We run try-out events where people with two sound legs want to feel what a sprinter's running blade is like. I need a frame that straps one lower leg, in the visitor's own shoe, onto a real J-shaped sprint blade, the 70 mm wide sort with an 82 mm flat root, so they can stand and bounce on it. We'd build about 40 a year. All-in cost should stay near €2,500 a frame with the blade, and I can't put more than about €3,000 into tooling for the whole job.

Visitors go up to 80 kg. Count on 2.0 kN through the foot on landing, and the blade mustn't bottom out before that. The calf can push 500 N forwards or backwards, and whatever ties the shoe down sees up to 300 N at each place. The lower leg mustn't tip over sideways. It has to last 5 million bounces, indoors mostly, with sweat and the odd damp field. Shoes are 250 to 300 mm long outside, calves 320 to 420 mm round.

Beginners get scared when they stand high, so keep the shoe's heel under 230 mm from the floor at every setting. Staff should be able to shift the blade's height by at least 25 mm and the calf support by at least 35 mm; a key is fine for that. Getting in and out has to work by hand, no tools. I'd like 3 kg, and 4 kg is the absolute limit, because people have to swing it.

---

## What a landing does to the frame

The worst case is 2.0 kN on the ball of the foot, about 2.5 times the weight of an 80 kg visitor. If the upright stands behind the leg, that load sits about 205 mm ahead of it: 2.0 kN × 0.205 m = 410 Nm. This moment sizes the upright, the ankle joint and the blade clamp. The calf adds 500 N fore and aft, and each foot strap 300 N. Nothing is driven. The blade is the only energy store, so there are no cables or hoses.

## Standing low on a tall spring

| Choice | Option | At the brief's limits | Verdict |
|---|---|---|---|
| Where the blade goes | Upright root under the shoe | The root's top is 455 mm above the floor, so the shoe stands higher still | Fails the 230 mm limit |
| | Root behind the calf, shoe over the blade's sweep | Heel at about 185 mm | Chosen |
| Blade stiffness | 30 N/mm | 2000 / 30 = 67 mm of stroke | Hits the stop early |
| | 44 N/mm | 2000 / 44 = 45 mm | Chosen |
| Ankle | Foot carrier cantilevered from the post | 410 Nm in the carrier's root | Heavy |
| | Pin at the heel, two stays ahead | 2.0 kN × 97 mm = 194 Nm at the stays' cross bar | Chosen |
| Upright | Welded frame | Welding softens 6061-T6 just where it is loaded | Rejected |
| | Stock tube with clamped and bolted parts | Keeps its temper and needs no welding fixture | Chosen |

The carrier slopes 16° toe down, because the blade stands higher under the heel than under the toes. The stop is a rubber bumper under the toes. By estimate the tip meets it at 2.25 kN at the normal setting, 2.1 kN with the blade at its highest and 2.9 kN at its lowest.

## The post and its holes

The post is 30 mm square 6061-T6 tube with 5 mm walls. At a cross hole its section modulus is about 3,570 mm³, so 410 Nm gives 115 MPa. A 3 mm wall would give over 150 MPa before any hole is counted.

The front wall is in tension, and nothing passes through it below the upper stop screws, so it stays undrilled there. Even a long oval, 7 × 36 mm, at the saddle's lower edge would bring about 180 MPa at 410 Nm. That is a swing of ±90 MPa, where 6061-T6 endures 97 × (1 − 90/310) = 69 MPa. The undrilled wall swings by ±57 MPa, where it endures 97 × (1 − 57/310) = 79 MPa.

## Gripping the blade without drilling the post

A saddle straddles the post from the front. Four M6 screws, two on each side of the post, run through the blade's root and a backing plate. The saddle's cheeks stop short of the blade, so the screws squeeze the post itself.

- At 12.5 Nm over the locknut's drag each screw pulls 12.5 / (0.2 × 6 mm) = 10.4 kN, or 41.7 kN in all.
- An 82 mm long aluminium seat between blade and post stays shut up to 41.7 kN × 82 mm / 6 = 570 Nm.
- With friction of 0.15 on two faces, the clamp resists about 12.5 kN of sliding.

The blade slides 23 mm down and 5 mm up from its normal setting, between stop screws.

## A stiff ankle from two thin stays

Allowing for their inward lean, the stays pull on a lever of 73 mm about the heel pin: 410 Nm / 0.073 m / 2 = 2.8 kN each. The 5 mm waist then carries 144 MPa. The M8 thread, with 36.6 mm², swings by ±38 MPa. Each stay has a ball head in a conical seat and a swivelling barrel nut, so it isn't bent by misalignment.

The cross bar carries 2.8 kN × 49.5 mm = 139 Nm at the spine's side. A plain 16 mm bar would see about 350 MPa there. Swelling it to 22 mm brings that to about 130 MPa.

A hollow steel pin, not a bolt thread, bears the fork at the heel.

## Holding shoe and calf

Two snowboard ratchets on 22 mm ladder straps close by hand. The instep strap's other end has three holes 30 mm apart for different shoes. A heel stop keeps the shoe from sliding back. It is 10.5 mm thick at its root, and its flat back stands 1 mm clear of the post. At 6 mm, 300 N on its top edge might bring 47 MPa, and of sintered nylon's 48 MPa repeated loads leave about a third.

The calf sits in a foam cuff whose ends slide over each other. One strap goes through a ring and back, so 500 N forwards is 250 N in each side and 125 N in the tail. The cuff's rail is clamped to the post by one M8 screw at 20 Nm, about 12.5 kN.

Two 20 mm tube arms pass a few millimetres outside the cuff and stop the calf tipping. They turn outwards and slide in their clamps.

## Making forty a year

The €3,000 tooling limit rules out moulds for the carrier, cuff shell and strap pads, so they are sintered. The metal parts come from stock bar, tube and plate.

| Pieces | Material | Process | What it asks of the shape |
|---|---|---|---|
| Post | 6061-T6 | Sawn, drilled, tapped | Stock section |
| Blade seat, side blocks, arm clamps | 6061-T6 | Milled | Few set-ups, rounded pockets |
| Saddle | 7075-T6 | Milled, anodised | Few set-ups, rounded pockets |
| Spine | 7075-T6 | Milled from side and below, anodised | Open channel |
| Cross bar | 7075-T6 | Turned, milled, drilled, anodised | Round blank |
| Stays | 42CrMo4 | Turned from hexagon bar, zinc plated | Head within 12 mm flats |
| Hollow pins, knuckles | Stainless 420, 303 | Turned | Plain cylinders |
| Arms | Aluminium 6061-T6 | Tube bending | One 40 mm bend |
| Stand-off | 6061-T6 | Turned, anodised | Round |
| Backing plate, cuff rail | 7075-T6 | Laser-cut, drilled, anodised | Flat |
| Cuff nut | Stainless 304 | Laser-cut, tapped | Flat |
| Adjuster tab | 6061-T6 | Laser-cut, tapped, painted | Flat |
| Shim | Phenolic laminate | Laser-cut | Flat |
| Carrier, cuff shell, strap pads, adjuster, toe cap | PA12 | Nylon powder printing | Ribs instead of bulk |
| Sole, outsole, grip sheet, cushions, cuff pad | Foam, rubber | Cut from sheet, most shaped hot | Constant thickness |
| Cuff cover and straps | Fabric | Cut and sewn | Flat blanks |

Bought parts are the blade, ratchets, ladder straps, bumper, ring, tapes, binding, tube plugs and fasteners.

## Building and servicing it

1. Press the upper hollow pin and the foot into the post, then bolt on the side blocks with their knuckles inside.
2. Build the carrier with its spine, cross bar and straps. Pin it to the post, then fit and clip the stays.
3. Bond the seat and sole to the blade, and clamp it on.
4. Fit the cuff on its stand-off, then the arms.

Blade height is set before the cuff is lowered. The cuff screw is reached through a 14 mm hole in the post's rear wall.

## Check against the brief

No visitor may stand on a frame before the load, tipping and bounce tests below are passed.

| Target | Verdict |
|---|---|
| 2.0 kN, 80 kg | To be tested: the stays hold by calculation, at 144 MPa in the waist and ±38 MPa in the thread, which endures ±54, and so does the post, at 115 MPa where 6061-T6 yields at 276; the carrier is only estimated, at 11 MPa with the load off centre |
| No end stop before 2.0 kN | To be tested: estimated 2.1 kN at the highest setting, the thinnest margin. The blade's stiffness must be measured; if it is short, the upper stop screws can go 3 mm lower and leave 25 mm of travel |
| 500 N at the calf | To be tested, above all the tapes on slim calves |
| 300 N per strap | To be tested, on the straps, the heel stop and the deck at its foot: the stop's root sees 300 N × 30 mm / (32 mm × (10.5 mm)² / 6) = 15 MPa, close to the 16 MPa that sintered nylon endures, so its back must be made wider if it cracks |
| No sideways tipping | Arms fitted; to be tested |
| 5 million bounces | To be tested, above all the post at the saddle's edge: its front wall swings by ±57 MPa and plain 6061-T6 endures 79 MPa there, but the saddle's rubbing costs some of that. How much must be worked out before release; if less than 57 MPa is left, the post needs a liner under the saddle or a thicker wall |
| Sweat and damp | To be tested: steel is plated or stainless, and all the 7075-T6 is anodised, because sweat pits it when bare. Of the 6061-T6 only the stand-off is anodised. Anodising costs some fatigue strength, so the bounces must be tested on anodised parts |
| Shoes 250–300 mm | To be tested; a 300 mm shoe overhangs the 278 mm carrier by under 30 mm |
| Calves 320–420 mm | To be tested at both ends |
| Heel under 230 mm | Met: 208 mm with the blade at its lowest |
| Blade height 25 mm | Met: 28 mm |
| Calf support 35 mm | Met: 40 mm |
| In and out by hand | Ratchets and tape need no tools; to be tried with visitors |
| 3 kg wished, 4 kg limit | Wish missed, limit met by estimate: blade 0.82 + post and clamp 0.95 + foot 0.75 + arms 0.30 + cuff 0.30 + straps and fasteners 0.34 = 3.46 kg. Can the buyer live with 0.46 kg over the wish? |
| 40 a year | Met: no process needs a larger batch |
| €2,500 a frame, €3,000 tooling | Not costed; stock sections, sintering and bought ratchets serve it, but blade, parts, labour and jigs must be priced before release |

I accept three trade-offs. The blade clamp's screws need a torque wrench. Its margin stays open, because even that may leave their pull a quarter short. The clamp then opens at 570 × 0.75 = 427 Nm, only 4% above the design moment; with 10 Nm on the screws it would open at 342 Nm. Either the screws must be tightened by their measured stretch, or the seat must be longer. A screw that pulls a quarter over presses 13 kN / 44 mm² = 295 MPa into the saddle. 6061-T6 yields at 276, so the saddle is anodised 7075-T6; that it, post and laminate bear the pull, and that the seat stays shut at 410 Nm, is to be tested. Heavy visitors should have the blade set low, because raising it shortens the stroke. The 5 mm post wall costs mass that I'd rather not save, but the buyer has yet to answer on the 3 kg.

design.py (build123d, millimetres) builds the pieces and their assembly, and ends with product, the parts list, where each made piece names the folder of its shop programs. Part 1 of 2:

FILE: design.py
"""Try-on running blade: a sprinter's J-spring on a frame that is strapped over the wearer's own shoe and calf."""
import math

from build123d import *


ALU, HARD_ALU = "aluminium 6061-T6", "aluminium 7075-T6"
M4, M5, M6, M8 = 4, 5, 6, 8
PITCH = {M4: 0.7, M5: 0.8, M6: 1, M8: 1.25}
CLEAR = {M4: 4.5, M5: 5.5, M6: 6.6, M8: 8.4}  # clearance holes
TAP_DRILL = {M4: 3.3, M5: 4.2, M6: 5, M8: 6.8}
INSERT = {M4: (5.6, 6, 8), M5: (6.4, 9.5, 11)}  # heat-set inserts: the hole that their makers ask for, their length, the hole's depth
SINK = {M4: 9.2, M5: 11.4}  # countersinks for ISO 10642 heads
WASHER_T = 1.6  # ISO 7089 M6
NUT_AF, NUT_H, NUT_COLLAR, NUT_THREAD = 10, 6, 2, 5  # ISO 7040 M6, the full-height locknut
PLAY, PRINT_PLAY, TUBE_PLAY, END_CHAMFER, LEAD_IN = 0.1, 0.3, 0.3, 0.5, 0.5
SQUEEZED = 0.045  # what is left of a bought rib, ridge or knurl once it is pressed in
UP = (Align.CENTER, Align.CENTER, Align.MIN)
DOWN = (Align.CENTER, Align.CENTER, Align.MAX)

# Post
POST, POST_R, POST_FOOT, POST_TOP = 30, 1, 156, 520
POST_WALL, POST_SEAT = 5, POST + 2 * TUBE_PLAY  # 115 MPa at 410 Nm, with the front wall undrilled below the stop screws
ANKLE_Z, HOLE_PITCH, SIDE_HOLE = 168, 36, 9
TOP_HOLE_Z, ROW_HOLES = 440, 6
SIDE_HOLES = [ANKLE_Z + k * HOLE_PITCH for k in range(ROW_HOLES)] + [TOP_HOLE_Z]
CUFF_BOLT_Z, KEY_HOLE = 467, 14  # lets the cuff screw and its key in through the rear wall, above the blade's highest setting
STOP_Z, STOP_Y, STOP_HEAD, STOP_L = 437, 6.5, (10, 6), 8  # two screw heads end the saddle's rise
CAP_RIM, CAP_PANEL = 4.5, 0.5  # of the black cap
FOOT_PAD, FOOT_SHANK = 3, 6  # a rubber insert covers the sawn foot
SLEEVE_D, SLEEVE_BORE, SLEEVE_L, SLEEVE_EDGE = 9.04, 6.2, 37.1, 0.3  # hollow pins, pressed through the post, bear the fork and the blocks
SLEEVE_SEAT = 9.15

# Blade: its underside from the root to the tip, as straights and (radius, degrees)
BLADE_W, BLADE_TOP, ROOT_T, ROOT_L, TIP_R, EDGE_R = 70, 455, 11, 82, 10, 1.5
BLADE_LEGS = [ROOT_L, (32, -57), 65, (62, 80), (280, 30), (900, 12), 11, (95, 44), 12]
# Its upper face: 14 thick at the bend and 4 at the tip. That is a stiff class, 44 N/mm at 120 GPa, whose 45 mm and 330 MPa at 2 kN leave room under the carrier
UPPER_LEGS = [ROOT_L, (43, -56), 63, (52, 77), (255, 30), (950, 11), 16, (96, 47), 30]
FLEX_AT, FLEX = 310, 12.5
SOLE_FROM, SOLE_T, OUTSOLE_T = 414, 8, 1.5
SOLE_WIDTHS = [(SOLE_FROM, 62), (455, 82), (500, 84), (600, BLADE_W), (700, BLADE_W)]
TREADS, TREAD_FROM, TREAD_PITCH, TREAD_SIZE = 12, 450, 20, (4, 48)
TOE_CAP_L, TOE_CAP_T, TOE_CAP_SKIRT = 70, 1.2, 6

# Height clamp
SADDLE_Z, SADDLE_H, SADDLE_W, SADDLE_WEB, SADDLE_CHEEK, SADDLE_R, SADDLE_EDGE = 398, 58, 56, 9, 8, 4, 1
CLAMP_PITCH = (36, 43)  # along the post, across it
CHEEK_POCKET, CHEEK_POCKET_DEPTH = (25, 8, 3.5), 12  # lightens each cheek between its screws
BACK_H, BACK_W, BACK_R, BACK_T, BACK_HOLE, SHIM_T = 50, 58, 7, 6, 30, 0.5
SEAT_H, SEAT_T = 82, 2.5  # the root's bed on the post: the screws' 41.7 kN keep so long a one shut to 570 Nm

# Side blocks, arm clamps and arms
BLOCK_Z, BLOCK_H, BLOCK_L, BLOCK_R = SIDE_HOLES[4], 56, 48, 2
EAR_L, EAR_H, EAR_BLEND = 9, 13, 6.5
SLEEVE_Z = (ANKLE_Z, BLOCK_Z)
ARM_X, ARM_Y, CLAMP_GAP = 10, 44, 0.5
BLOCK_STOP = (14, 25)  # x and y of the screw head that ends the saddle's fall
STOP_THREAD, STOP_DRILL = 10, 12
BLOCK_LIP, HEAD_BORE, HEAD_FLOOR, SLEEVE_RECESS = 3, 11, 13, 4
BLOCK_POCKETS = [(-2, 16.5, 19, 18), (-7.5, -16.5, 8, 18), (26, 13.5, 11, 24), (28, -13.25, 7.2, 24.5)]  # x, z, length, height
POCKET_FLOOR, POCKET_R = 17, 3.5
CAP_T, CAP_R, CAP_BLEND, CAP_CORNER, CAP_PITCH = 5, 13.5, 3, 4, (38, 30)
CAP_THREAD, CAP_DRILL = 8, 10
ARM_D, ARM_FOOT, ARM_TOP, ARM_BEND, ARM_REACH, ARM_SPLAY = 20, 235, 493, 40, 144, 25
ARM_WALL = 1.5
PLUG_HEAD, PLUG_DISH = 2, 1

# Stays: waisted bolts, with a ball head under the cross bar and their one thread in a knuckle that swivels in the block.
# Each bears 2.8 kN at the rated load: an amplitude of 38 MPa in the M8 thread, which endures 54.
KNUCKLE_X, KNUCKLE_Z, KNUCKLE_D, KNUCKLE_L, KNUCKLE_BORE, KNUCKLE_DEPTH = 7, 298, 14, 17, 14.25, 17.5
STAY_THREAD, STAY_PAST, STAY_HOLE, STAY_ROOM = 18, 6, 9.5, 8  # the tip and its hole run so far past the knuckle's axis
STAY_Y, STAY_D, STAY_NECK, STAY_TAPER, STAY_EDGE = 68, 5, 6, 4, 1
STAY_SHANK, STAY_COLLAR = 9, (48, 53)  # from the cross bar's axis; both have the thread's diameter
HEAD_AF, HEAD_R, HEAD_FLATS = 12, 7, 2.5
CLIP_GROOVE, CLIP_D, CLIP_T, CLIP_SLOT = 7, 14, 0.9, 1.1  # for a DIN 6799 clip
BAR_D, BAR_L, BAR_U, BAR_W = 16, 152, 98, -24
BAR_BELLY, BAR_HOLE, BAR_TAPER = 22, 22.25, (24, 52)  # it swells toward the spine, between these distances from its middle: 130 MPa
TONGUE_T, TONGUE_L, TONGUE_R = 10, 11, 4.5
TONGUE_HOLE, TONGUE_SEAT = 9, 11.5  # the ball head rocks in a cone of 90 degrees

# Carrier: u runs from the heel to the toe, w up from its top
CARRIER_TILT, CARRIER_L, CARRIER_T, RIM_T = 16, 278, 11, 3
HEEL_HALF, BALL_HALF, WAIST, RIM_R = 46, 59, (85, 185), 1
LUG_BELOW = 7
LUG_OUTLINE = [(30, None), (8, 0), (-10, 0), (-14, 5), (-80, None)]  # from the toe strap's pivot and the lug's foot; None is the rim
DECK_T, RIB_T, RIB_R, STRINGER_Y, STRINGER_T, DECK_BOSS = 3.5, 4, 1.5, 18.5, 5, (24, 14)
RIBS = (30, 42, 54, 66, 84, 102, 120, 138)  # closer under the heel
# Under the ball of the foot the ribs are deeper, thicker and closer, and pass over the spine uncut.
# The deck bears 6 MPa at the rated load, and 11 when that lands 16 off centre
BALL_T, BALL_FLAT, BALL_RIB_T, BALL_RIBS = 15, 22, 5.5, range(160, 221, 12)
TOE_RIM_T, LUG_BLEND, BED_PLAY = 6, 30, 0.5  # the rim is thicker from the toe strap on
GRIP_T, GRIP_INSET, GRIP_SUNK, GRIP_GAP, GRIP_HOLE = 1, 4, 0.5, 0.5, 12
HEEL_STOP_W, HEEL_STOP_H, HEEL_STOP_T, HEEL_STOP_R = 34, 30, 4, 8
HEEL_ROOT_T, HEEL_ROOT_R, HEEL_BLEND = 6, 3, 20  # the stop thickens toward its root, and blends into the deck and the rim
HEEL_BACK_W, HEEL_BACK_T, HEEL_SKIRT = 32, 4.5, (2.5, 7)  # its flat back runs down the rim, 1 clear of the post: 15 MPa at 300 N
HEEL_FOOT_T, HEEL_FOOT_W = HEEL_ROOT_T + HEEL_ROOT_R, HEEL_STOP_W + 2 * (HEEL_BLEND + RIM_R)
INSTEP_PIVOT, TOE_PIVOT = (58, -7.5), (197, -19)
INSERT_BOSS = 13
ANKLE_U, AXLE_W = -15, -22
SPINE_W, SPINE_H, SPINE_TOP, SPINE_WEB = 37, 28, -8, 3
SPINE_LOW, SPINE_BELLY, SPINE_KEEL, SPINE_CHIN = -39, (84, 112), 150, (224, -25)  # it is solid round the cross bar, and deepest from there to its keel
SPINE_DIP = (116, 158, 219, 227)  # its back falls and rises again between these places, and leaves the carrier's deep ribs whole
SPINE_FLANGE, CHANNEL_END, FORK_END, SPINE_R, SPINE_BLEND = 5, 210, 10, 6.5, 9
NOSE_TOP, NOSE_LOW, NOSE_FROM, SPINE_END = -7, -13, 234, 266  # its solid nose bears the toes and the bumper
SPINE_SCREWS, SPINE_WINDOWS, WINDOW = (RIBS[0], BALL_RIBS[1], BALL_RIBS[3]), (60, 139), (36, 16)
FLANGE_HOLES, FLANGE_HOLE = (22, 42, 62), 13  # lighten the flanges under the heel
BUMPER_U, BUMPER_D, BUMPER_H, BUMPER_STUD = 251, 25, 8, 6

# Foot straps
STRAP_W, STRAP_T, EYE_R, SPARE_HOLE = 22, 3, 13, 10
SHOULDER_D, SHOULDER_L, SHOULDER_THREAD, PIVOT_HOLE = 6, 4, 7, 6.5  # the straps swivel on shoulder screws
TOOTH_PITCH, TOOTH_H, TOOTH_LAND, TOOTH_ROOT, TOOTH_AT, LADDER_PLAIN, LADDER_TIP = 4, 1.2, 1, 0.6, 2, 30, 17
PAD_T, PAD_EDGE, PAD_EYE_R, CUSHION_T, CUSHION_RIM = 3.5, 1.2, 12, 3, 1.5
TOE_LEAN, INSTEP_LEAN = 11, 39  # forward of square to the carrier
TOE_LADDER_LEGS = [18, (50, 8), 8, (32, -64), 42, (110, -18), 44]
TOE_FLAP, TOE_SEAT_IN, TOE_PAD_R, INSTEP_PAD_R, ADJUSTER_R = 24, 2, 8, 4, 6
TOE_PAD_W, TOE_END_W, TOE_FLARE, TOE_NECK = 36, 34, 30, (29, 8)
INSTEP_PAD_W, INSTEP_END_W, INSTEP_FLARE = 54, 32, 60
CUSHION_SHORT, TOE_CUSHION_SHORT = 4, 10
PAD_SEAM_IN = 5  # a groove borders the instep pad, from its guide on
INSTEP_RISE, INSTEP_SHOULDER, INSTEP_FLAT, ADJUSTER_FLAT = 42, (40, -18), 54, 73
INSTEP_LADDER_END, INSTEP_SEAT_IN = [46, (40, -62)], 3
GUIDE_SIZE, GUIDE_WALL, GUIDE_SLOPE, GUIDE_PLAY = (50, 31, 5), 2, 15, 0.6
GUIDE_WINDOW, GUIDE_WINDOW_AT = (28, 15, 4), 2
TAB_AT, TAB_SIZE, TAB_T = 35, (11, 13, 3.5), 6
ADJUSTER_SETTINGS, ADJUSTER_STEP, DRIVER_HOLE = (-1, 0, 1), 30, 10  # one step shorter, or one longer for a thick sole
FLUTES, FLUTE_FROM, FLUTE_PITCH, FLUTE = 4, 24, 8, (0.8, 0.4)
RATCHET_L, RATCHET_W, RATCHET_FLOOR, RATCHET_PIN, RATCHET_SCREWS = 38, 30, 5, (6, 13.5), (12, 28)
LEVER_L, LEVER_LIFT, PAWL_LIFT = 58, 60, 15
SWIVEL = {"toe": [-27, 40], "instep": [-40, 24]}  # degrees forward, until a strap meets its neighbour, the carrier or a stay

# Cuff: angles run from the front toward +y
CUFF_X, CUFF_Z, CUFF_TILT, CUFF_R, CUFF_H = 131, 496, 14, 74, 100
FOAM_T, COVER_T, CUFF_SPLIT, TUCK_R = 8, 1, 4, 50
CUFF_LAP = 45  # degrees that the near end runs on under the far one: it slides, for calves of 320 to 420 round
BINDING_LAP, BINDING_CROWN, BINDING_T, BINDING_R = 7, 4, 1, 5
JOINT_AT, JOINT_L, JOINT_T = -65, 8, 0.5  # where the binding's ends lap, on the lower edge
SHELL_T, SHELL_THINS, SHELL_H, SHELL_ARC = 3.8, 7, 80, 76  # its inner face is struck so far forward, and it thins to its ends
RAIL_W, RAIL_T, RAIL_L, RAIL_R, RAIL_SCREWS, CUFF_TRAVEL = 28, 6, 86, 3, (74, 16), 40
RAIL_BED = 10  # the least depth of the shell's rib, which takes the rail's inserts
# On slim calves the strap's tail drops into a gate between rib and shell, and runs on round the back
GATE_FLOOR, GATE_W, GUSSET_T, GUSSET_TOP, GUSSET_FLARE = -6, 5, 4, 22, 7
BRIDGE_FROM, NUT_WAY_T = -18, 8.5  # the rib is solid behind the nut's way from here up
COVER_WINDOW = (RAIL_W + 2 * GUSSET_FLARE + 1, -SHELL_H / 2 - 1, GUSSET_TOP + 1)  # width, foot, head
CUFF_NUT, CUFF_NUT_T = (22, 15, 2), 8
PIN_D, PIN_L, PIN_UP = 4, 32, 8  # keys stand-off and nut to the post
STANDOFF_D, STANDOFF_L = 24, 16  # the screw's 12.5 kN on stand-off, rail and nut keep them shut to 30 Nm
SEAM_IN, SEAM_W, SEAM_DEPTH = 3, 0.8, 0.25
WEB_W, WEB_T, WEB_RISE, WEB_Z, WEB_FROM = 50, 2, 0.075, 0, 163
# One face of the strap is taped from edge to edge: loop from its root, then hook, through the ring and on to its tail.
# They change over near the middle of the fold's travel, so that they lap by 125 or more on calves of 320 to 420
TAPE_T, TAPE_IN, LOOP_L, TAPE_GAP = 1, 4, 212, 0.5
RING_AT, RING_D, RING_W, RING_H, RING_R = 38, 4, 20, 61, 6
FOLD_FLAT, STRAP_BACK, TAB_BACK = 3, 176, 30


class Track:
    """A line in the XY plane, of straights and tangent arcs (radius, degrees; left is positive). Offsets count to its left."""

    def __init__(self, start, heading, legs):
        self.legs, self.length, point = [], 0, Vector(start)
        for leg in legs:
            radius, turn = leg if isinstance(leg, tuple) else (0, 0)
            run = radius * math.radians(abs(turn)) if turn else leg
            self.legs.append((self.length, run, turn, point, heading))
            self.length += run
            point, heading = self.point(self.length), heading + turn

    def _leg(self, s):
        return next((leg for leg in reversed(self.legs) if s >= leg[0]), self.legs[0])

    def start(self, leg):
        return self.legs[leg][0]

    def heading(self, s):
        begin, run, turn, _, heading = self._leg(s)
        return heading + turn * (s - begin) / run

    def along(self, s):
        return Vector(1, 0).rotate(Axis.Z, self.heading(s))

    def left(self, s):
        return self.along(s).rotate(Axis.Z, 90)

    def point(self, s, offset=0):
        begin, run, turn, point, heading = self._leg(s)
        half = math.radians(turn * (s - begin) / run / 2)
        chord = (s - begin) * (math.sin(half) / half if half else 1)
        return point + Vector(chord, 0).rotate(Axis.Z, heading + math.degrees(half)) + self.left(s) * offset

    def plane(self, s, offset=0):
        return Plane(self.point(s, offset), x_dir=self.along(s), z_dir=self.left(s))

    def spans(self, s0, s1):
        cut = [(max(s0, begin), min(s1, begin + run), turn) for begin, run, turn, *_ in self.legs]
        return [span for span in cut if span[1] - span[0] > 1e-6]

    def developed(self, s, offset):
        """The length up to s, measured at that offset."""
        return s - offset * math.radians(self.heading(s) - self.heading(0))

    def edges(self, offset, s0, s1):
        ends = [([self.point(s, offset) for s in (a, (a + b) / 2, b)], turn) for a, b, turn in self.spans(s0, s1)]
        return [Edge.make_three_point_arc(*p) if turn else Edge.make_line(p[0], p[2]) for p, turn in ends]

    def band(self, low, high, s0=0, s1=None):
        s1 = self.length if s1 is None else s1
        ends = [Edge.make_line(self.point(s, low), self.point(s, high)) for s in (s0, s1)]
        return Face(Wire(self.edges(low, s0, s1) + self.edges(high, s0, s1) + ends))

    def sections(self, profile, offset, s0, s1, middle=lambda s: 0):
        """For each leg, the cross sections of a strip: profile(s) has x across the strip, and stands at that offset."""
        for a, b, turn in self.spans(s0, s1):
            count = max(round((b - a) / 6), round(abs(self.heading(b) - self.heading(a)) / 12), 3) if turn else max(round((b - a) / 12), 3)
            places = [a + (b - a) * k / count for k in range(count + 1)]
            yield [Plane(self.point(s, offset) + Vector(0, 0, middle(s)), x_dir=(0, 0, 1), z_dir=self.along(s)) * profile(s) for s in places]


def flat_strip(width, thick, corner=0):
    """The profile of a strip whose width changes along it."""
    def profile(s):
        face = Face.make_rect(width(s), thick)
        return face.fillet_2d(corner, face.vertices()) if corner else face
    return profile


def eased(rows):
    """A smooth run through (place, size) rows, level at each of them."""
    def size(s):
        (a, u), (b, v) = next((pair for pair in zip(rows, rows[1:]) if s <= pair[1][0]), rows[-2:])
        f = min(max((s - a) / (b - a), 0), 1)
        return u + (v - u) * f * f * (3 - 2 * f)
    return size


def round_end(plane, width, radius, depth=14):
    """Rounds the two corners of a strip that ends at the plane's origin and runs along its x."""
    with BuildSketch(plane, mode=Mode.PRIVATE) as corners:
        with Locations((-radius / 2 + 1, 0)):
            Rectangle(radius + 2, width + 4)
        with Locations((-width, 0)):
            RectangleRounded(2 * width, width, min(radius, width / 2 - 0.01), mode=Mode.SUBTRACT)
    return [Solid.extrude(face.moved(Pos(plane.z_dir * -depth / 2)), plane.z_dir * depth) for face in corners.sketch.faces()]


def lead_in(bore):
    """Chamfers the mouth of a bore at each of the current locations."""
    Cone(bore / 2 - LEAD_IN, bore / 2 + LEAD_IN, 2 * LEAD_IN, align=DOWN, mode=Mode.SUBTRACT)


def reverse(plane):
    return Plane(plane.origin, x_dir=-plane.x_dir, z_dir=plane.z_dir)


# Places that follow from the sizes
BLADE = Track((0, 0), -90, BLADE_LEGS)
UPPER = Track((ROOT_T, 0), -90, UPPER_LEGS)
TIP, TIP_REACH = BLADE.plane(BLADE.length), 4 * (SOLE_T + OUTSOLE_T)
BLADE_AT = Plane.XZ.shift_origin((-POST / 2 - SEAT_T - ROOT_T, 0, BLADE_TOP)).location
CLAMP_HOLES = [(i * CLAMP_PITCH[0] / 2, j * CLAMP_PITCH[1] / 2) for i in (-1, 1) for j in (-1, 1)]
TREAD_AT = [TREAD_FROM + k * TREAD_PITCH for k in range(TREADS)]
BLOCK_T = ARM_Y - CLAMP_GAP - POST / 2
CAP_HOLES = [(i * CAP_PITCH[0] / 2, j * CAP_PITCH[1] / 2) for i in (-1, 1) for j in (-1, 1)]
CARRIER_AT = Pos(0, 0, ANKLE_Z) * Rot(0, CARRIER_TILT, 0) * Pos(-ANKLE_U, 0, -AXLE_W)
BAR_CENTRE = (CARRIER_AT * Pos(BAR_U, 0, BAR_W)).position
KNUCKLE_Y = POST / 2 + KNUCKLE_DEPTH - KNUCKLE_L / 2
STAY_RUN = Vector(KNUCKLE_X, KNUCKLE_Y, KNUCKLE_Z) - BAR_CENTRE - Vector(0, STAY_Y, 0)
STAY_SKEW = math.degrees(math.asin(-STAY_RUN.Y / STAY_RUN.length))  # inward
STAY_L = round(STAY_RUN.length + STAY_PAST)  # from the cross bar's axis
HEAD_AT = (TONGUE_SEAT - TONGUE_T) / 2 - HEAD_R * math.sqrt(2)  # the ball's centre
CLIP_AT = TONGUE_T / 2 + 2 * PLAY
HEEL_FROM, HEEL_R = BLADE_TOP - ROOT_L - SADDLE_Z, UPPER_LEGS[1][0]  # where the seat begins to follow the blade's first bend
LADDER_LIFT = RATCHET_FLOOR + 2 * PLAY


def arch_over(start, heading, legs, half):
    """A strap's line: the legs given, then an arc that brings it down at x = half, to the pivot."""
    part = Track(start, heading, legs)
    end, way = part.point(part.length), part.heading(part.length)
    radius = (half - end.X) / (1 + math.sin(math.radians(way)))
    return Track(start, heading, [*legs, (radius, -90 - way), end.Y - radius * math.cos(math.radians(way))])


TOE_LADDER = Track((-BALL_HALF, 0), 90, TOE_LADDER_LEGS)
TOE_SEAT_AT = TOE_LADDER.start(4) + TOE_SEAT_IN
TOE_SEAT = TOE_LADDER.plane(TOE_SEAT_AT, -LADDER_LIFT)  # where the ratchet stands on the pad
TOE_KNEE = TOE_LADDER_LEGS[3][0]
TOE_FLAP_AT = TOE_LADDER.start(4) - TOE_KNEE * math.radians(TOE_FLAP)
TOE_PAD = arch_over(TOE_LADDER.point(TOE_FLAP_AT, -LADDER_LIFT - PAD_T), TOE_LADDER.heading(TOE_FLAP_AT),
                    [(TOE_KNEE - LADDER_LIFT - PAD_T, -TOE_FLAP), TOE_LADDER_LEGS[4]], BALL_HALF)

ADJUSTER = Track((-HEEL_HALF, 0), 90, [INSTEP_RISE, INSTEP_SHOULDER, ADJUSTER_FLAT])
INSTEP_PAD_FROM = ADJUSTER.point(ADJUSTER.start(2), -PAD_T)
INSTEP_SLOPE = ADJUSTER.heading(ADJUSTER.length)
INSTEP_CROWN = -(INSTEP_PAD_FROM.X + INSTEP_FLAT * math.cos(math.radians(INSTEP_SLOPE))) / math.sin(math.radians(INSTEP_SLOPE))
INSTEP_PAD = Track(INSTEP_PAD_FROM, INSTEP_SLOPE, [INSTEP_FLAT, (INSTEP_CROWN, -2 * INSTEP_SLOPE), INSTEP_FLAT])
INSTEP_SEAT = reverse(INSTEP_PAD.plane(INSTEP_PAD.length - INSTEP_SEAT_IN, PAD_T))
# The far ladder bows out, and then runs beside the adjuster's line, mirrored, a ratchet's floor above the pad
BOW_R, BOW = INSTEP_SHOULDER[0], -INSTEP_SHOULDER[1]
BOW_FROM = INSTEP_RISE + (LADDER_LIFT + BOW_R * (1 - math.cos(math.radians(BOW))) ** 2) / math.sin(math.radians(BOW)) - 3 * BOW_R * math.sin(math.radians(BOW))
INSTEP_LADDER = Track((-HEEL_HALF, 0), 90, [BOW_FROM, (BOW_R, BOW), (BOW_R, -2 * BOW), *INSTEP_LADDER_END])

CUFF_AT = Pos(CUFF_X, 0, CUFF_Z) * Rot(0, CUFF_TILT, 0)
PAD_WALL = FOAM_T + COVER_T
LAP_R = CUFF_R - PAD_WALL - 2 * BINDING_T - PRINT_PLAY
TUCK = math.degrees(math.acos((LAP_R - TUCK_R) / (CUFF_R - TUCK_R)))
CUFF = Track(Vector(CUFF_R, 0).rotate(Axis.Z, CUFF_SPLIT), CUFF_SPLIT + 90,
             [(CUFF_R, 360 - TUCK), (TUCK_R, TUCK), (CUFF_R - TUCK_R) * math.sin(math.radians(TUCK)), (LAP_R, CUFF_LAP)])
PAD_SPAN = (BINDING_T, CUFF.length - BINDING_T)
RAIL_AT = CUFF_AT.inverse() * Pos(POST / 2 + STANDOFF_L, 0, CUFF_BOLT_Z + (CUFF_TRAVEL + PIN_UP) / 2) * Rot(0, 90, 0)  # in the cuff's coordinates; x runs down the post
RAIL_HOLES = [(i * RAIL_SCREWS[0] / 2, j * RAIL_SCREWS[1] / 2) for i in (-1, 1) for j in (-1, 1)]
FOLD_R = (RING_D + WEB_T) / 2 + TAPE_T + PLAY


def folded(wrap, back):
    """A strap's middle line: wrap degrees round the cuff, out round a bar of the ring, and back degrees over itself."""
    under, over = CUFF_R + WEB_T / 2, CUFF_R + WEB_T * 1.5 + 2 * TAPE_T
    bar = Vector(under + FOLD_R, FOLD_FLAT)
    run = math.sqrt(bar.length**2 - (over - FOLD_R) ** 2)
    fold = 180 + math.degrees(math.atan2(run, over - FOLD_R) - math.atan2(bar.Y, bar.X))
    return Track(Vector(under, 0).rotate(Axis.Z, -wrap), 90 - wrap, [(under, wrap), FOLD_FLAT, (FOLD_R, -fold), run, (over, -back)])


RING_CENTRE = math.sqrt((CUFF_R + WEB_T / 2 + FOLD_R) ** 2 + FOLD_FLAT**2 - (RING_W / 2) ** 2)
RING_HALF = math.degrees(math.atan2(RING_W / 2, RING_CENTRE) + math.atan2(FOLD_FLAT, CUFF_R + WEB_T / 2 + FOLD_R))
CUFF_STRAP = folded(WEB_FROM + RING_AT - RING_HALF, STRAP_BACK)
RING_TAB = folded(WEB_FROM - RING_AT - RING_HALF, TAB_BACK)


def strap_rise(s):
    """The calf strap runs straight, so it climbs as it winds."""
    return WEB_RISE * (s - (CUFF_STRAP.start(2) + CUFF_STRAP.start(3)) / 2)


sole_width = eased(SOLE_WIDTHS)


# Blade and its mount

def blade_profile(under=0, over=0, past=0):
    """The side view, grown under the blade, over it and past its tip."""
    low, high = BLADE.edges(-under, 0, BLADE.length), UPPER.edges(over, 0, UPPER.length)
    with BuildSketch(mode=Mode.PRIVATE) as profile:
        with BuildLine():
            add(low + high)
            Line(low[0] @ 0, high[0] @ 0)
            Polyline(low[-1] @ 1, BLADE.point(BLADE.length + 10, -under), high[-1] @ 1)
        make_face()
        split(bisect_by=Plane(BLADE.point(BLADE.length + past), z_dir=TIP.x_dir), keep=Keep.BOTTOM)
    return profile.sketch.clean()


def make_blade():
    """A sprint foot of carbon and epoxy, bought by its stiffness class, with its root drilled."""
    with BuildPart() as blade:
        extrude(blade_profile(), BLADE_W / 2, both=True)
        fillet(blade.faces().filter_by(Axis.Z).edges(), EDGE_R)
        add(round_end(TIP, BLADE_W, TIP_R, TIP_REACH), mode=Mode.SUBTRACT)
        with Locations(BLADE.plane(BLADE_TOP - SADDLE_Z, ROOT_T)), Locations(*CLAMP_HOLES):
            Hole(CLEAR[M6] / 2, ROOT_T)
    return blade.part


def make_sole():
    with BuildPart() as sole:
        for sections in BLADE.sections(flat_strip(sole_width, SOLE_T), -SOLE_T / 2, SOLE_FROM, BLADE.length):
            loft(sections)
        add(round_end(TIP, BLADE_W, TIP_R, TIP_REACH), mode=Mode.SUBTRACT)
    return sole.part


def make_outsole():
    with BuildPart() as outsole:
        for sections in BLADE.sections(flat_strip(sole_width, OUTSOLE_T), -SOLE_T - OUTSOLE_T / 2, SOLE_FROM, BLADE.length):
            loft(sections)
        add(round_end(TIP, BLADE_W, TIP_R, TIP_REACH), mode=Mode.SUBTRACT)
        with BuildSketch(*[BLADE.plane(s, -SOLE_T) for s in TREAD_AT]):
            SlotOverall(TREAD_SIZE[1], TREAD_SIZE[0], rotation=90)
        extrude(amount=2 * OUTSOLE_T, both=True, mode=Mode.SUBTRACT)
    return outsole.part


def make_toe_cap():
    begin, wall, half = BLADE.length - TOE_CAP_L, TOE_CAP_T + PLAY, BLADE_W / 2 + PRINT_PLAY
    with BuildPart() as room:
        extrude(blade_profile(SOLE_T, PLAY, PLAY), half, both=True)
        add(round_end(BLADE.plane(BLADE.length + PLAY), 2 * half, TIP_R, TIP_REACH), mode=Mode.SUBTRACT)
    with BuildPart() as cap:
        extrude(blade_profile(TOE_CAP_SKIRT, wall, wall), half + TOE_CAP_T, both=True)
        split(bisect_by=Plane(BLADE.point(begin), z_dir=BLADE.along(begin)))
        add(round_end(BLADE.plane(BLADE.length + wall), 2 * (half + TOE_CAP_T), TIP_R + TOE_CAP_T, TIP_REACH), mode=Mode.SUBTRACT)
        add(room.part, mode=Mode.SUBTRACT)
        with Locations(TIP):  # the sole shows at the nose
            Box(TIP_R, 2 * BLADE_W, SOLE_T, align=DOWN, mode=Mode.SUBTRACT)
    return cap.part


def cheek_pockets():
    with BuildSketch(Plane.XY.offset(-SADDLE_CHEEK), mode=Mode.PRIVATE) as pockets, GridLocations(0, CLAMP_PITCH[1], 1, 2):
        RectangleRounded(*CHEEK_POCKET)
    return pockets.sketch


def make_saddle():
    """z = 0 bears on the post's front; x runs along the post."""
    with BuildPart() as saddle:
        with BuildSketch(Plane.XY.offset(-SADDLE_CHEEK)):
            RectangleRounded(SADDLE_H, SADDLE_W, SADDLE_R)
        extrude(amount=SADDLE_CHEEK + SADDLE_WEB)
        Box(SADDLE_H, POST_SEAT, SADDLE_CHEEK, align=DOWN, mode=Mode.SUBTRACT)
        extrude(cheek_pockets(), CHEEK_POCKET_DEPTH, mode=Mode.SUBTRACT)
        chamfer(saddle.faces().sort_by(Axis.Z)[-1].edges(), SADDLE_EDGE)
        with Locations(*CLAMP_HOLES):
            Hole(CLEAR[M6] / 2)
    return saddle.part


def make_blade_seat():
    """z = 0 bears on the post's back; x runs up the post. Its heel lies in the blade's first bend"""
    with BuildPart() as seat:
        with BuildSketch():
            RectangleRounded(SEAT_H, BACK_W, BACK_R)
        extrude(amount=ROOT_T)
        with BuildSketch(Plane.XZ), Locations((HEEL_FROM, SEAT_T)):
            with Locations((0, HEEL_R)):
                Circle(HEEL_R)
            Rectangle(SEAT_H, HEEL_R, align=Align.MIN)
        extrude(amount=BACK_W, both=True, mode=Mode.SUBTRACT)
        with Locations(*CLAMP_HOLES):
            Hole(CLEAR[M6] / 2)
    return seat.part


def make_backing_plate():
    with BuildPart() as plate:
        with BuildSketch():
            RectangleRounded(BACK_H, BACK_W, BACK_R)
            Circle(BACK_HOLE / 2, mode=Mode.SUBTRACT)
            with Locations(*CLAMP_HOLES):
                Circle(CLEAR[M6] / 2, mode=Mode.SUBTRACT)
        extrude(amount=BACK_T)
    return plate.part


def make_shim():
    with BuildPart() as shim:
        with BuildSketch():
            RectangleRounded(BACK_H, BACK_W, BACK_R)
            with Locations(*CLAMP_HOLES):
                Circle(CLEAR[M6] / 2, mode=Mode.SUBTRACT)
        extrude(amount=SHIM_T)
    return shim.part


# Post, blocks and arms

def make_post():
    with BuildPart() as post:
        with BuildSketch():
            RectangleRounded(POST, POST, POST_R)
            Rectangle(POST - 2 * POST_WALL, POST - 2 * POST_WALL, mode=Mode.SUBTRACT)
        extrude(amount=POST_TOP - POST_FOOT)
        with Locations(Plane.XZ), Locations(*[(0, z - POST_FOOT) for z in SIDE_HOLES]):
            Hole(SIDE_HOLE / 2)
        with Locations(Plane.XZ.offset(POST / 2)), Locations(*[(0, z - POST_FOOT) for z in SLEEVE_Z]):
            lead_in(SIDE_HOLE)
        with Locations(Plane.YZ), Locations(*[(side * STOP_Y, STOP_Z - POST_FOOT) for side in (-1, 1)]):
            Cylinder(M6 / 2, POST, align=UP, mode=Mode.SUBTRACT)
        with Locations(Plane.YZ), Locations((0, CUFF_BOLT_Z - POST_FOOT)):
            Hole(CLEAR[M8] / 2)
            Cylinder(KEY_HOLE / 2, POST, align=DOWN, mode=Mode.SUBTRACT)
            with Locations((0, PIN_UP)):
                Cylinder(PIN_D / 2 + PLAY, POST, align=UP, mode=Mode.SUBTRACT)
    return post.part


def make_sleeve():
    with BuildPart() as sleeve:
        Cylinder(SLEEVE_D / 2, SLEEVE_L)
        chamfer(sleeve.edges().filter_by(GeomType.CIRCLE), SLEEVE_EDGE)
        Hole(SLEEVE_BORE / 2)
    return sleeve.part


def block_pockets(side):
    with BuildSketch(mode=Mode.PRIVATE) as pockets:
        for x, up, length, height in BLOCK_POCKETS:
            with Locations((x, side * up)):
                RectangleRounded(length, height, POCKET_R)
    return pockets.sketch


def block_outline(side):
    rear, front, top = ARM_X - BLOCK_L / 2, ARM_X + BLOCK_L / 2, BLOCK_H / 2
    corners = [(rear + EAR_L, top), (rear + EAR_L, top + EAR_H), (rear, top + EAR_H), (rear, -top), (front, -top), (front, top)]
    with BuildSketch(mode=Mode.PRIVATE) as outline:
        with BuildLine():
            FilletPolyline(*[(x, side * up) for x, up in corners[::side]], radius=[EAR_BLEND, *5 * [BLOCK_R]][::side], close=True)
        make_face()
    return outline.sketch


def stay_line(side):
    """In a block: on the knuckle's axis, facing down the stay."""
    return Plane((KNUCKLE_X, side * (KNUCKLE_Z - BLOCK_Z), KNUCKLE_Y - POST / 2), z_dir=(-STAY_RUN.X, -side * STAY_RUN.Z, -STAY_RUN.Y))


def stop_seat(side):
    return Plane((BLOCK_STOP[0], side * BLOCK_H / 2, BLOCK_STOP[1] - POST / 2), z_dir=(0, side, 0))


def side_block(side, bolt_hole):
    """z = 0 bears on the post's side, the origin on the bolt; side turns y, so that the near and far blocks mirror each other."""
    with BuildPart() as block:
        extrude(Pos(0, 0, -BLOCK_LIP) * block_outline(side), BLOCK_LIP + BLOCK_T, (0, 0, 1))
        Box(POST_SEAT, 2 * BLOCK_H, BLOCK_LIP, align=DOWN, mode=Mode.SUBTRACT)  # leaves a lip, which keys it to the post's front
        with Locations((ARM_X, 0, BLOCK_T + CLAMP_GAP)):
            Cylinder(ARM_D / 2, 2 * BLOCK_H, rotation=(90, 0, 0), mode=Mode.SUBTRACT)
        extrude(Pos(0, 0, POCKET_FLOOR) * block_pockets(side), -BLOCK_T, mode=Mode.SUBTRACT)
        with Locations(Plane.XY.offset(BLOCK_T)):
            CounterBoreHole(bolt_hole / 2, HEAD_BORE / 2, BLOCK_T - HEAD_FLOOR)
            with Locations((ARM_X, 0)), Locations(*CAP_HOLES):
                Hole(M5 / 2, CAP_THREAD)
                Hole(TAP_DRILL[M5] / 2, CAP_DRILL)
        knuckle = stay_line(side).origin
        for place, bore, depth in (((0, 0), SLEEVE_SEAT, SLEEVE_RECESS), ((knuckle.X, knuckle.Y), KNUCKLE_BORE, KNUCKLE_DEPTH)):
            with Locations(Plane(place, z_dir=(0, 0, -1))):
                Hole(bore / 2, depth)
                lead_in(bore)
        with Locations(stay_line(side).offset(-STAY_ROOM)):
            Cylinder(STAY_HOLE / 2, BLOCK_H, align=UP, mode=Mode.SUBTRACT)
        with Locations(stop_seat(side)):
            Cylinder(M6 / 2, STOP_THREAD, align=DOWN, mode=Mode.SUBTRACT)
            Cylinder(TAP_DRILL[M6] / 2, STOP_DRILL, align=DOWN, mode=Mode.SUBTRACT)
    return block.part


def make_near_block():
    return side_block(1, CLEAR[M6])


def make_far_block():
    return side_block(-1, M6)  # tapped M6


def make_arm_clamp():
    """The tube's axis is y."""
    with BuildPart() as clamp:
        with BuildSketch(Plane.XZ) as section:
            Circle(CAP_R)
            with Locations((0, CLAMP_GAP + CAP_T / 2)):
                Rectangle(BLOCK_L, CAP_T)
            fillet([v for v in section.vertices() if abs(v.Y - CLAMP_GAP - CAP_T) < PLAY and abs(v.X) < CAP_R], CAP_BLEND)
            split(bisect_by=Plane((0, CLAMP_GAP, 0), z_dir=(0, 1, 0)))
            Circle(ARM_D / 2, mode=Mode.SUBTRACT)
        extrude(amount=BLOCK_H / 2, both=True)
        fillet([e for e in clamp.edges().filter_by(Axis.Z) if abs(e.center().X) > CAP_R], CAP_CORNER)
        with Locations(*CAP_HOLES):
            Hole(CLEAR[M5] / 2)
    return clamp.part


def make_arm():
    rise = ARM_TOP - ARM_FOOT
    with BuildPart() as arm:
        with BuildLine():
            FilletPolyline((0, 0, 0), (0, 0, rise), (ARM_REACH, 0, rise), radius=ARM_BEND)
        with BuildSketch():
            Circle(ARM_D / 2)
            Circle(ARM_D / 2 - ARM_WALL, mode=Mode.SUBTRACT)
        sweep()
    return arm.part


# Stays, cross bar, spine and carrier

def knuckle_thread():
    """Through the knuckle's middle, facing down the stay."""
    return Plane((0, 0, 0), z_dir=Vector(1, 0, 0).rotate(Axis.Y, -STAY_SKEW))


def make_knuckle():
    """A barrel nut; z runs out from the post"""
    with BuildPart() as knuckle:
        Cylinder(KNUCKLE_D / 2, KNUCKLE_L)
        chamfer(knuckle.edges().filter_by(GeomType.CIRCLE), END_CHAMFER)
        with Locations(knuckle_thread()):
            Hole(M8 / 2, KNUCKLE_D)
    return knuckle.part


def stay_profile():
    """Its diameters and their places, from the tip to the ball."""
    waist, (low, high) = STAY_L - STAY_THREAD, STAY_COLLAR
    return [(M8 - 2 * STAY_EDGE, STAY_L), (M8, STAY_L - STAY_EDGE), (M8, waist), (STAY_D, waist - STAY_TAPER), (STAY_D, high + STAY_TAPER), (M8, high), (M8, low),
            (STAY_NECK, low - STAY_TAPER), (STAY_NECK, STAY_SHANK + STAY_TAPER), (M8, STAY_SHANK), (M8, HEAD_AT + math.sqrt(HEAD_R**2 - M8**2 / 4))]


def make_stay():
    """The origin lies on the cross bar's axis."""
    side, end = [(d / 2, z) for d, z in stay_profile()], HEAD_AT - HEAD_FLATS
    with BuildPart() as stay:
        with BuildSketch(Plane.XZ):
            with BuildLine():
                Polyline((HEAD_R, HEAD_AT), (HEAD_R, end), (0, end), (0, STAY_L), *side)
                RadiusArc(side[-1], (HEAD_R, HEAD_AT), HEAD_R)
            make_face()
            with Locations((CLIP_GROOVE / 2, CLIP_AT)):
                Rectangle(M8, CLIP_SLOT, align=Align.MIN, mode=Mode.SUBTRACT)
        revolve()
        with BuildSketch(Plane.XY.offset(end)):
            RegularPolygon(HEAD_AF / 2, 6, major_radius=False)
        extrude(amount=2 * STAY_L, mode=Mode.INTERSECT)
    return stay.part


def tongue(side):
    """At an end of the cross bar, which lies along x: y runs up the stay."""
    return Pos(side * STAY_Y, 0) * Rot(0, 0, side * STAY_SKEW)


def tongue_cuts():
    with BuildSketch(mode=Mode.PRIVATE) as cuts:
        for side in (-1, 1):
            with Locations(tongue(side)), Locations(*[(side * (BAR_D - TONGUE_L), face * (TONGUE_T + BAR_D) / 2) for face in (-1, 1)]):
                RectangleRounded(2 * BAR_D, BAR_D, TONGUE_R)
    return cuts.sketch


def make_cross_bar():
    with BuildPart() as bar:
        with BuildSketch():
            half = [(BAR_TAPER[0], BAR_BELLY / 2), (BAR_TAPER[1], BAR_D / 2), (BAR_L / 2, BAR_D / 2), (BAR_L / 2, 0)]
            Polygon(*[(-x, r) for x, r in half], *half[::-1], align=None)
        revolve(axis=Axis.X)
        extrude(tongue_cuts(), BAR_D, both=True, mode=Mode.SUBTRACT)
        with Locations(*[tongue(side) * Rot(90, 0, 0) * Pos(0, 0, TONGUE_T / 2) for side in (-1, 1)]):
            CounterSinkHole(TONGUE_HOLE / 2, TONGUE_SEAT / 2, BAR_D, 90)
    return bar.part


def spine_back(play=0):
    """The line that the carrier lies on, from the ankle to the nose; play keeps it off the nose's ramp."""
    fall, low, rise, high = SPINE_DIP
    return [(ANKLE_U, SPINE_TOP), (fall, SPINE_TOP), (low, -BALL_T), (rise - play, -BALL_T), (high - play, NOSE_TOP)]


def spine_side():
    fork, back, throat = SPINE_TOP - SPINE_H, spine_back(), (NOSE_FROM, NOSE_LOW)
    with BuildSketch(mode=Mode.PRIVATE) as side:
        with BuildLine():
            Polyline(*back, (SPINE_END, NOSE_TOP), (SPINE_END, NOSE_LOW), throat, SPINE_CHIN, (SPINE_KEEL, SPINE_LOW), (SPINE_BELLY[0], SPINE_LOW), (ANKLE_U, fork))
            ThreePointArc((ANKLE_U, fork), (ANKLE_U - SPINE_H / 2, AXLE_W), back[0])
        make_face()
        fillet([side.vertices().sort_by_distance(corner)[0] for corner in (*back[2:4], throat)], SPINE_BLEND)
    return side.sketch


def web_under(u):
    """The underside of the spine's web, where the deck screws' nuts bear."""
    return (SPINE_TOP if u < BAR_U else -BALL_T) - SPINE_WEB


def spine_channels():
    """What is hollowed from below, behind the cross bar and ahead of it."""
    with BuildSketch(mode=Mode.PRIVATE) as channels:
        for start, end in ((FORK_END - 2 * SPINE_R, SPINE_BELLY[0] - SPINE_WEB), (SPINE_BELLY[1] + SPINE_WEB, CHANNEL_END)):
            with Locations(((start + end) / 2, 0)):
                RectangleRounded(end - start, SPINE_W - 2 * SPINE_FLANGE, SPINE_R)
    return channels.sketch


def spine_fork():
    with BuildSketch(mode=Mode.PRIVATE) as gap, Locations((FORK_END - SPINE_H, 0)):
        RectangleRounded(2 * SPINE_H, POST_SEAT, SPINE_R)
    return gap.sketch


def spine_windows():
    with BuildSketch(mode=Mode.PRIVATE) as windows, Locations(*[(u, 0) for u in SPINE_WINDOWS]):
        RectangleRounded(*WINDOW, SPINE_R)
    return windows.sketch


def make_spine():
    """A channel in the carrier's coordinates; its flanges run on as the fork round the post."""
    with BuildPart() as spine:
        extrude(Plane.XZ * spine_side(), SPINE_W / 2, both=True)
        for channel in spine_channels().faces():
            extrude(Pos(0, 0, web_under(channel.center().X)) * channel, SPINE_LOW, (0, 0, 1), mode=Mode.SUBTRACT)
        extrude(spine_fork(), SPINE_LOW, mode=Mode.SUBTRACT)
        extrude(spine_windows(), SPINE_LOW, mode=Mode.SUBTRACT)
        with Locations(*[(u, 0) for u in SPINE_SCREWS]):
            Hole(CLEAR[M5] / 2)
        with Locations((BUMPER_U, 0)):
            Hole(M6 / 2)
        with Locations(Plane.XZ), Locations(*[(u, AXLE_W) for u in FLANGE_HOLES]):
            Hole(FLANGE_HOLE / 2)
        for u, w, bore in ((ANKLE_U, AXLE_W, SLEEVE_SEAT), (BAR_U, BAR_W, BAR_HOLE)):
            with Locations(*[Plane((u, side * SPINE_W / 2, w), z_dir=(0, side, 0)) for side in (-1, 1)]):
                Hole(bore / 2)
                lead_in(bore)
    return spine.part


def carrier_outline(inset=0):
    heel, ball = WAIST
    with BuildSketch(mode=Mode.PRIVATE) as outline:
        with BuildLine():
            RadiusArc((0, 0), (HEEL_HALF, HEEL_HALF), HEEL_HALF)
            Line((HEEL_HALF, HEEL_HALF), (heel, HEEL_HALF))
            middle = ((heel + ball) / 2, (HEEL_HALF + BALL_HALF) / 2)
            TangentArc((heel, HEEL_HALF), middle, tangent=(1, 0))
            TangentArc((ball, BALL_HALF), middle, tangent=(-1, 0))
            Line((ball, BALL_HALF), (CARRIER_L - BALL_HALF, BALL_HALF))
            RadiusArc((CARRIER_L - BALL_HALF, BALL_HALF), (CARRIER_L, 0), BALL_HALF)
            mirror(about=Plane.XZ)
        make_face()
        if inset:
            offset(amount=-inset)
    return outline.sketch


def carrier_pockets():
    """The room between the ribs; under the ball of the foot it is rounded at their roots and in its corners"""
    with BuildPart(mode=Mode.PRIVATE) as pockets:
        with BuildSketch(Plane.XY.offset(-DECK_T)):
            for rim, end in ((RIM_T, BALL_RIBS[3]), (TOE_RIM_T, BALL_RIBS[-1])):
                add(split(carrier_outline(rim), Plane.YZ.offset(end), Keep.BOTTOM, mode=Mode.PRIVATE))
            for places, thick in ((RIBS, RIB_T), (BALL_RIBS, BALL_RIB_T)):
                with Locations(*[(u, 0) for u in places]):
                    Rectangle(thick, 2 * BALL_HALF, mode=Mode.SUBTRACT)
            with Locations(*[(CARRIER_L / 2, side * STRINGER_Y) for side in (-1, 1)]):
                Rectangle(CARRIER_L, STRINGER_T, mode=Mode.SUBTRACT)
            with Locations(*[(u, 0) for u in SPINE_SCREWS]):
                Rectangle(*DECK_BOSS, mode=Mode.SUBTRACT)
            # The deck is solid from the heel stop to the first screw's boss
            Rectangle(SPINE_SCREWS[0] - DECK_BOSS[0] / 2, 2 * STRINGER_Y, align=(Align.MIN, Align.CENTER), mode=Mode.SUBTRACT)
        extrude(amount=-BALL_T)
        edges = pockets.edges().filter_by_position(Axis.X, RIBS[-1], CARRIER_L)
        fillet(edges.filter_by(Axis.Z) + edges.group_by(Axis.Z)[-1], RIB_R)
    return pockets.part


def under_spine_back():
    """All that lies below the spine's back, from side to side."""
    back = spine_back(BED_PLAY)
    with BuildPart(mode=Mode.PRIVATE) as room:
        with BuildSketch(Plane.XZ) as side:
            Polygon(*back, (CARRIER_L, NOSE_TOP), (CARRIER_L, SPINE_LOW), (ANKLE_U, SPINE_LOW), align=None)
            fillet([side.vertices().sort_by_distance(corner)[0] for corner in back[2:4]], SPINE_BLEND)
        extrude(amount=BALL_HALF, both=True)
    return room.part


def carrier_belly():
    """Deepens the ribs from the rim to the spine, under the ball of the foot"""
    with BuildPart(mode=Mode.PRIVATE) as belly:
        with BuildSketch(Plane.YZ):
            Polygon((-BALL_HALF, -CARRIER_T), (-BALL_FLAT, -BALL_T), (BALL_FLAT, -BALL_T), (BALL_HALF, -CARRIER_T), align=None)
        extrude(amount=CARRIER_L)
        add(under_spine_back(), mode=Mode.SUBTRACT)
        extrude(carrier_outline(RIM_T), SPINE_LOW, mode=Mode.INTERSECT)
    return belly.part


def carrier_bed():
    """The spine's bed: a groove under the heel, and from rim to rim under the toes, where the deck is solid"""
    with BuildPart(mode=Mode.PRIVATE) as bed:
        with BuildSketch():
            add(carrier_outline(TOE_RIM_T))
            split(bisect_by=Plane.YZ.offset(BALL_RIBS[-2]))
            with Locations((ANKLE_U, 0)):
                Rectangle(SPINE_DIP[1] - ANKLE_U, SPINE_W + 2 * PRINT_PLAY, align=(Align.MIN, Align.CENTER))
        extrude(amount=SPINE_LOW)
        add(under_spine_back(), mode=Mode.INTERSECT)
    return bed.part


def heel_stop():
    """It follows the heel's curve, and rises from below the rim's rounded edge."""
    root = (HEEL_ROOT_T, -GRIP_SUNK)
    with BuildPart(mode=Mode.PRIVATE) as stop:
        with BuildSketch(Plane.XZ) as section:
            Polygon((0, -RIM_R), (HEEL_FOOT_T, -RIM_R), (HEEL_FOOT_T, -GRIP_SUNK), root, (HEEL_STOP_T, HEEL_STOP_H), (0, HEEL_STOP_H), align=None)
            fillet(section.vertices().sort_by_distance(root)[0], HEEL_ROOT_R)
        revolve(axis=Axis((HEEL_HALF, 0, 0), (0, 0, 1)))
        (out, down), inside = HEEL_SKIRT, HEEL_STOP_T - 0.5
        with BuildSketch(Plane.XZ):  # the flat back
            Polygon((inside, -down), (inside, HEEL_STOP_H), (-HEEL_BACK_T, HEEL_STOP_H), (-HEEL_BACK_T, 0), (-out, -down), align=None)
        extrude(amount=HEEL_BACK_W / 2, both=True)
        with BuildSketch(Plane.YZ.offset(-HEEL_HALF)) as outline:
            Rectangle(HEEL_STOP_W, HEEL_STOP_H, align=(Align.CENTER, Align.MIN))
            Rectangle(HEEL_FOOT_W, down, align=(Align.CENTER, Align.MAX))
            fillet(outline.vertices().group_by(Axis.Y)[-1], HEEL_STOP_R)
            fillet(outline.vertices().sort_by_distance((0, 0))[:2], HEEL_BLEND)
        extrude(amount=2 * HEEL_HALF, mode=Mode.INTERSECT)
    return stop.part

def make_carrier():
    lug = TOE_PIVOT[1] - LUG_BELOW
    lower_edge = [(TOE_PIVOT[0] + u, -CARRIER_T if w is None else lug + w) for u, w in LUG_OUTLINE]
    pivots = [Plane((u, side * half, w), z_dir=(0, side, 0)) for (u, w), half in ((INSTEP_PIVOT, HEEL_HALF), (TOE_PIVOT, BALL_HALF)) for side in (-1, 1)]
    with BuildPart() as carrier:
        extrude(carrier_outline(), lug)
        fillet(carrier.faces().sort_by(Axis.Z)[-1].edges(), RIM_R)
        with BuildSketch(Plane.XZ) as below:  # the rim deepens toward the toe strap's lugs, and blends into them
            Polygon((0, -CARRIER_T), (0, 2 * lug), (CARRIER_L, 2 * lug), (CARRIER_L, -CARRIER_T), *lower_edge, align=None)
            fillet([below.vertices().sort_by_distance(lower_edge[k])[0] for k in (0, -1)], LUG_BLEND)
        extrude(amount=BALL_HALF, both=True, mode=Mode.SUBTRACT)
        for rim, keep in ((RIM_T, Keep.BOTTOM), (TOE_RIM_T, Keep.TOP)):
            with BuildSketch(Plane.XY.offset(-CARRIER_T)):
                add(carrier_outline(rim))
                split(bisect_by=Plane.YZ.offset(TOE_PIVOT[0]), keep=keep)
            extrude(amount=lug, mode=Mode.SUBTRACT)
        add(carrier_belly())
        add(carrier_bed(), mode=Mode.SUBTRACT)
        add(carrier_pockets(), mode=Mode.SUBTRACT)
        bore, _, depth = INSERT[M5]
        for pivot in pivots:
            with Locations(pivot):
                with Locations((0, 0, -RIM_R)):
                    Cylinder(INSERT_BOSS / 2, depth + RIM_R, align=DOWN)
                Cylinder(INSERT_BOSS / 2 - RIM_R, RIM_R, align=DOWN)
                Hole(bore / 2, depth)
        extrude(carrier_outline(GRIP_INSET), -GRIP_SUNK, mode=Mode.SUBTRACT)
        add(heel_stop())
        with Locations(*[(u, 0, -GRIP_SUNK) for u in SPINE_SCREWS]):
            CounterSinkHole(CLEAR[M5] / 2, SINK[M5] / 2, counter_sink_angle=90)
    return carrier.part


def make_grip_sheet():
    with BuildPart() as sheet:
        extrude(carrier_outline(GRIP_INSET + GRIP_GAP), GRIP_T)
        with BuildSketch(), Locations((HEEL_HALF, 0)):  # room for the heel stop's foot
            Rectangle(HEEL_HALF, 2 * HEEL_HALF, align=(Align.MAX, Align.CENTER))
            Circle(HEEL_HALF - HEEL_FOOT_T - GRIP_GAP, mode=Mode.SUBTRACT)
        extrude(amount=GRIP_T, mode=Mode.SUBTRACT)
        with Locations(*[(u, 0) for u in SPINE_SCREWS]):
            Hole(GRIP_HOLE / 2)
    return sheet.part


# Foot straps: each lies in its own XY plane, x across the foot, with the pivots on y = 0

def strap_eye(track, s, spare):
    """The round end of a strap, and its holes."""
    face = track.plane(s) if s == 0 else reverse(track.plane(s))
    with BuildPart(mode=Mode.PRIVATE) as eye:
        with BuildSketch(face):
            with Locations((SPARE_HOLE / 2 if spare else 0, 0)):
                Circle(EYE_R if spare else STRAP_W / 2)
        extrude(amount=STRAP_T)
    return eye.part, [face.location * Pos(k * SPARE_HOLE, 0) for k in range(1 + spare)]


def ladder(track, seat):
    """A toothed strap; the teeth are spaced from the ratchet's seat, at that distance along it."""
    first = seat + TOOTH_AT - TOOTH_PITCH * int((seat - LADDER_PLAIN) / TOOTH_PITCH)
    teeth = [first + k * TOOTH_PITCH for k in range(int((track.length - LADDER_TIP - first) / TOOTH_PITCH))]
    eye, holes = strap_eye(track, 0, True)
    with BuildPart() as strap:
        with BuildSketch():
            add(track.band(0, STRAP_T))
            for s in teeth:
                notch = [(0, PLAY), (TOOTH_LAND - TOOTH_PITCH, PLAY), (-TOOTH_ROOT, -TOOTH_H), (0, -TOOTH_H)]
                Polygon(*[track.point(s + along, STRAP_T + up) for along, up in notch], align=None, mode=Mode.SUBTRACT)
        extrude(amount=STRAP_W / 2, both=True)
        add(round_end(track.plane(track.length), STRAP_W, STRAP_W / 2), mode=Mode.SUBTRACT)
        add(eye)
        with Locations(*holes):
            Hole(PIVOT_HOLE / 2, 2 * STRAP_T)
    return strap.part


def make_toe_ladder():
    return ladder(TOE_LADDER, TOE_SEAT_AT)


def instep_ladder_seat():
    across = Vector(-INSTEP_SEAT.origin.X, INSTEP_SEAT.origin.Y) - INSTEP_LADDER.point(INSTEP_LADDER.start(3))
    return INSTEP_LADDER.start(3) + across.dot(INSTEP_LADDER.along(INSTEP_LADDER.start(3)))


def make_instep_ladder():
    return ladder(INSTEP_LADDER, instep_ladder_seat())


def make_adjuster():
    eye, holes = strap_eye(ADJUSTER, 0, False)
    with BuildPart() as strap:
        extrude(ADJUSTER.band(0, STRAP_T), STRAP_W / 2, both=True)
        add(round_end(ADJUSTER.plane(ADJUSTER.length), STRAP_W, ADJUSTER_R), mode=Mode.SUBTRACT)
        add(eye)
        with Locations(*holes):
            Hole(PIVOT_HOLE / 2, 2 * STRAP_T)
        with Locations(*[ADJUSTER.plane(ADJUSTER.start(2) + TAB_AT + k * ADJUSTER_STEP) for k in ADJUSTER_SETTINGS]):
            Hole(CLEAR[M4] / 2, 2 * STRAP_T)
        with Locations(*[ADJUSTER.plane(FLUTE_FROM + k * FLUTE_PITCH, STRAP_T) for k in range(FLUTES)]):
            Box(FLUTE[0], 2 * STRAP_W, 2 * FLUTE[1], mode=Mode.SUBTRACT)
    return strap.part


TOE_PAD_END = TOE_PAD.start(3)
toe_pad_width = eased([(0, TOE_END_W), (TOE_FLARE, TOE_PAD_W), (TOE_PAD_END - TOE_NECK[0], TOE_PAD_W), (TOE_PAD_END + TOE_NECK[1], STRAP_W)])
instep_pad_width = eased([(0, INSTEP_END_W), (INSTEP_FLARE, INSTEP_PAD_W), (INSTEP_PAD.length - INSTEP_FLARE, INSTEP_PAD_W), (INSTEP_PAD.length, INSTEP_END_W)])
TOE_CUSHION, INSTEP_CUSHION = (CUSHION_SHORT, TOE_PAD_END - TOE_CUSHION_SHORT), (CUSHION_SHORT, INSTEP_PAD.length - CUSHION_SHORT)
TOE_SCREWS = [TOE_PAD.start(1) + TOE_SEAT_IN + x for x in RATCHET_SCREWS]  # along the pad
INSTEP_SCREWS = [TAB_AT, *[INSTEP_PAD.length - INSTEP_SEAT_IN - x for x in RATCHET_SCREWS]]


def under(pad, places):
    """The inner face of a pad, at places along it."""
    return [pad.plane(s).location * Rot(180, 0, 0) for s in places]


def make_toe_pad():
    with BuildPart() as pad:
        for sections in TOE_PAD.sections(flat_strip(toe_pad_width, PAD_T, PAD_EDGE), PAD_T / 2, 0, TOE_PAD.length):
            loft(sections)
        add(round_end(reverse(TOE_PAD.plane(0)), TOE_END_W, TOE_PAD_R), mode=Mode.SUBTRACT)
        with BuildSketch(TOE_PAD.plane(TOE_PAD.length)):  # its tail is the far strap
            Circle(PAD_EYE_R)
        extrude(amount=PAD_T)
        with Locations(TOE_PAD.plane(TOE_PAD.length)):
            Hole(PIVOT_HOLE / 2, 2 * PAD_T)
        with Locations(*under(TOE_PAD, TOE_SCREWS)):
            CounterSinkHole(CLEAR[M4] / 2, SINK[M4] / 2, PAD_T, 90)
    return pad.part


def make_instep_pad():
    guide = INSTEP_PAD.plane(INSTEP_FLAT / 2, PAD_T)
    with BuildPart() as pad:
        for sections in INSTEP_PAD.sections(flat_strip(instep_pad_width, PAD_T, PAD_EDGE), PAD_T / 2, 0, INSTEP_PAD.length):
            loft(sections)
        for end in (reverse(INSTEP_PAD.plane(0)), INSTEP_PAD.plane(INSTEP_PAD.length)):
            add(round_end(end, INSTEP_END_W, INSTEP_PAD_R), mode=Mode.SUBTRACT)
        for side in (-1, 1):
            for sections in INSTEP_PAD.sections(flat_strip(lambda s: FLUTE[0], 2 * FLUTE[1]), PAD_T, INSTEP_FLAT + PAD_SEAM_IN, INSTEP_PAD.length - PAD_SEAM_IN,
                                                lambda s: side * (instep_pad_width(s) / 2 - PAD_SEAM_IN)):
                loft(sections, mode=Mode.SUBTRACT)
        with BuildSketch(guide):
            RectangleRounded(*GUIDE_SIZE)
        extrude(amount=STRAP_T + GUIDE_WALL + GUIDE_PLAY, taper=GUIDE_SLOPE)
        with Locations(guide):
            Box(INSTEP_FLAT, STRAP_W + 2 * PRINT_PLAY, STRAP_T + GUIDE_PLAY, align=UP, mode=Mode.SUBTRACT)
        with BuildSketch(guide), Locations((GUIDE_WINDOW_AT, 0)):
            RectangleRounded(*GUIDE_WINDOW)
        extrude(amount=3 * STRAP_T, mode=Mode.SUBTRACT)
        with Locations(*under(INSTEP_PAD, INSTEP_SCREWS)):
            CounterSinkHole(CLEAR[M4] / 2, SINK[M4] / 2, PAD_T, 90)
    return pad.part


def cushion_width(pad_width):
    return lambda s: pad_width(s) + 2 * CUSHION_RIM


def cushion(track, span, pad_width, screws):
    with BuildPart() as foam:
        for sections in track.sections(flat_strip(cushion_width(pad_width), CUSHION_T), -CUSHION_T / 2, *span):
            loft(sections)
        with Locations(*[track.plane(s) for s in screws]):  # the screws come out without tearing it off
            Hole(DRIVER_HOLE / 2, 2 * CUSHION_T)
    return foam.part


def make_toe_cushion():
    return cushion(TOE_PAD, TOE_CUSHION, toe_pad_width, TOE_SCREWS)


def make_instep_cushion():
    return cushion(INSTEP_PAD, INSTEP_CUSHION, instep_pad_width, INSTEP_SCREWS)


def make_adjuster_tab():
    with BuildPart() as tab:
        with BuildSketch():
            RectangleRounded(*TAB_SIZE)
        extrude(amount=TAB_T)
        Hole(M4 / 2)
    return tab.part
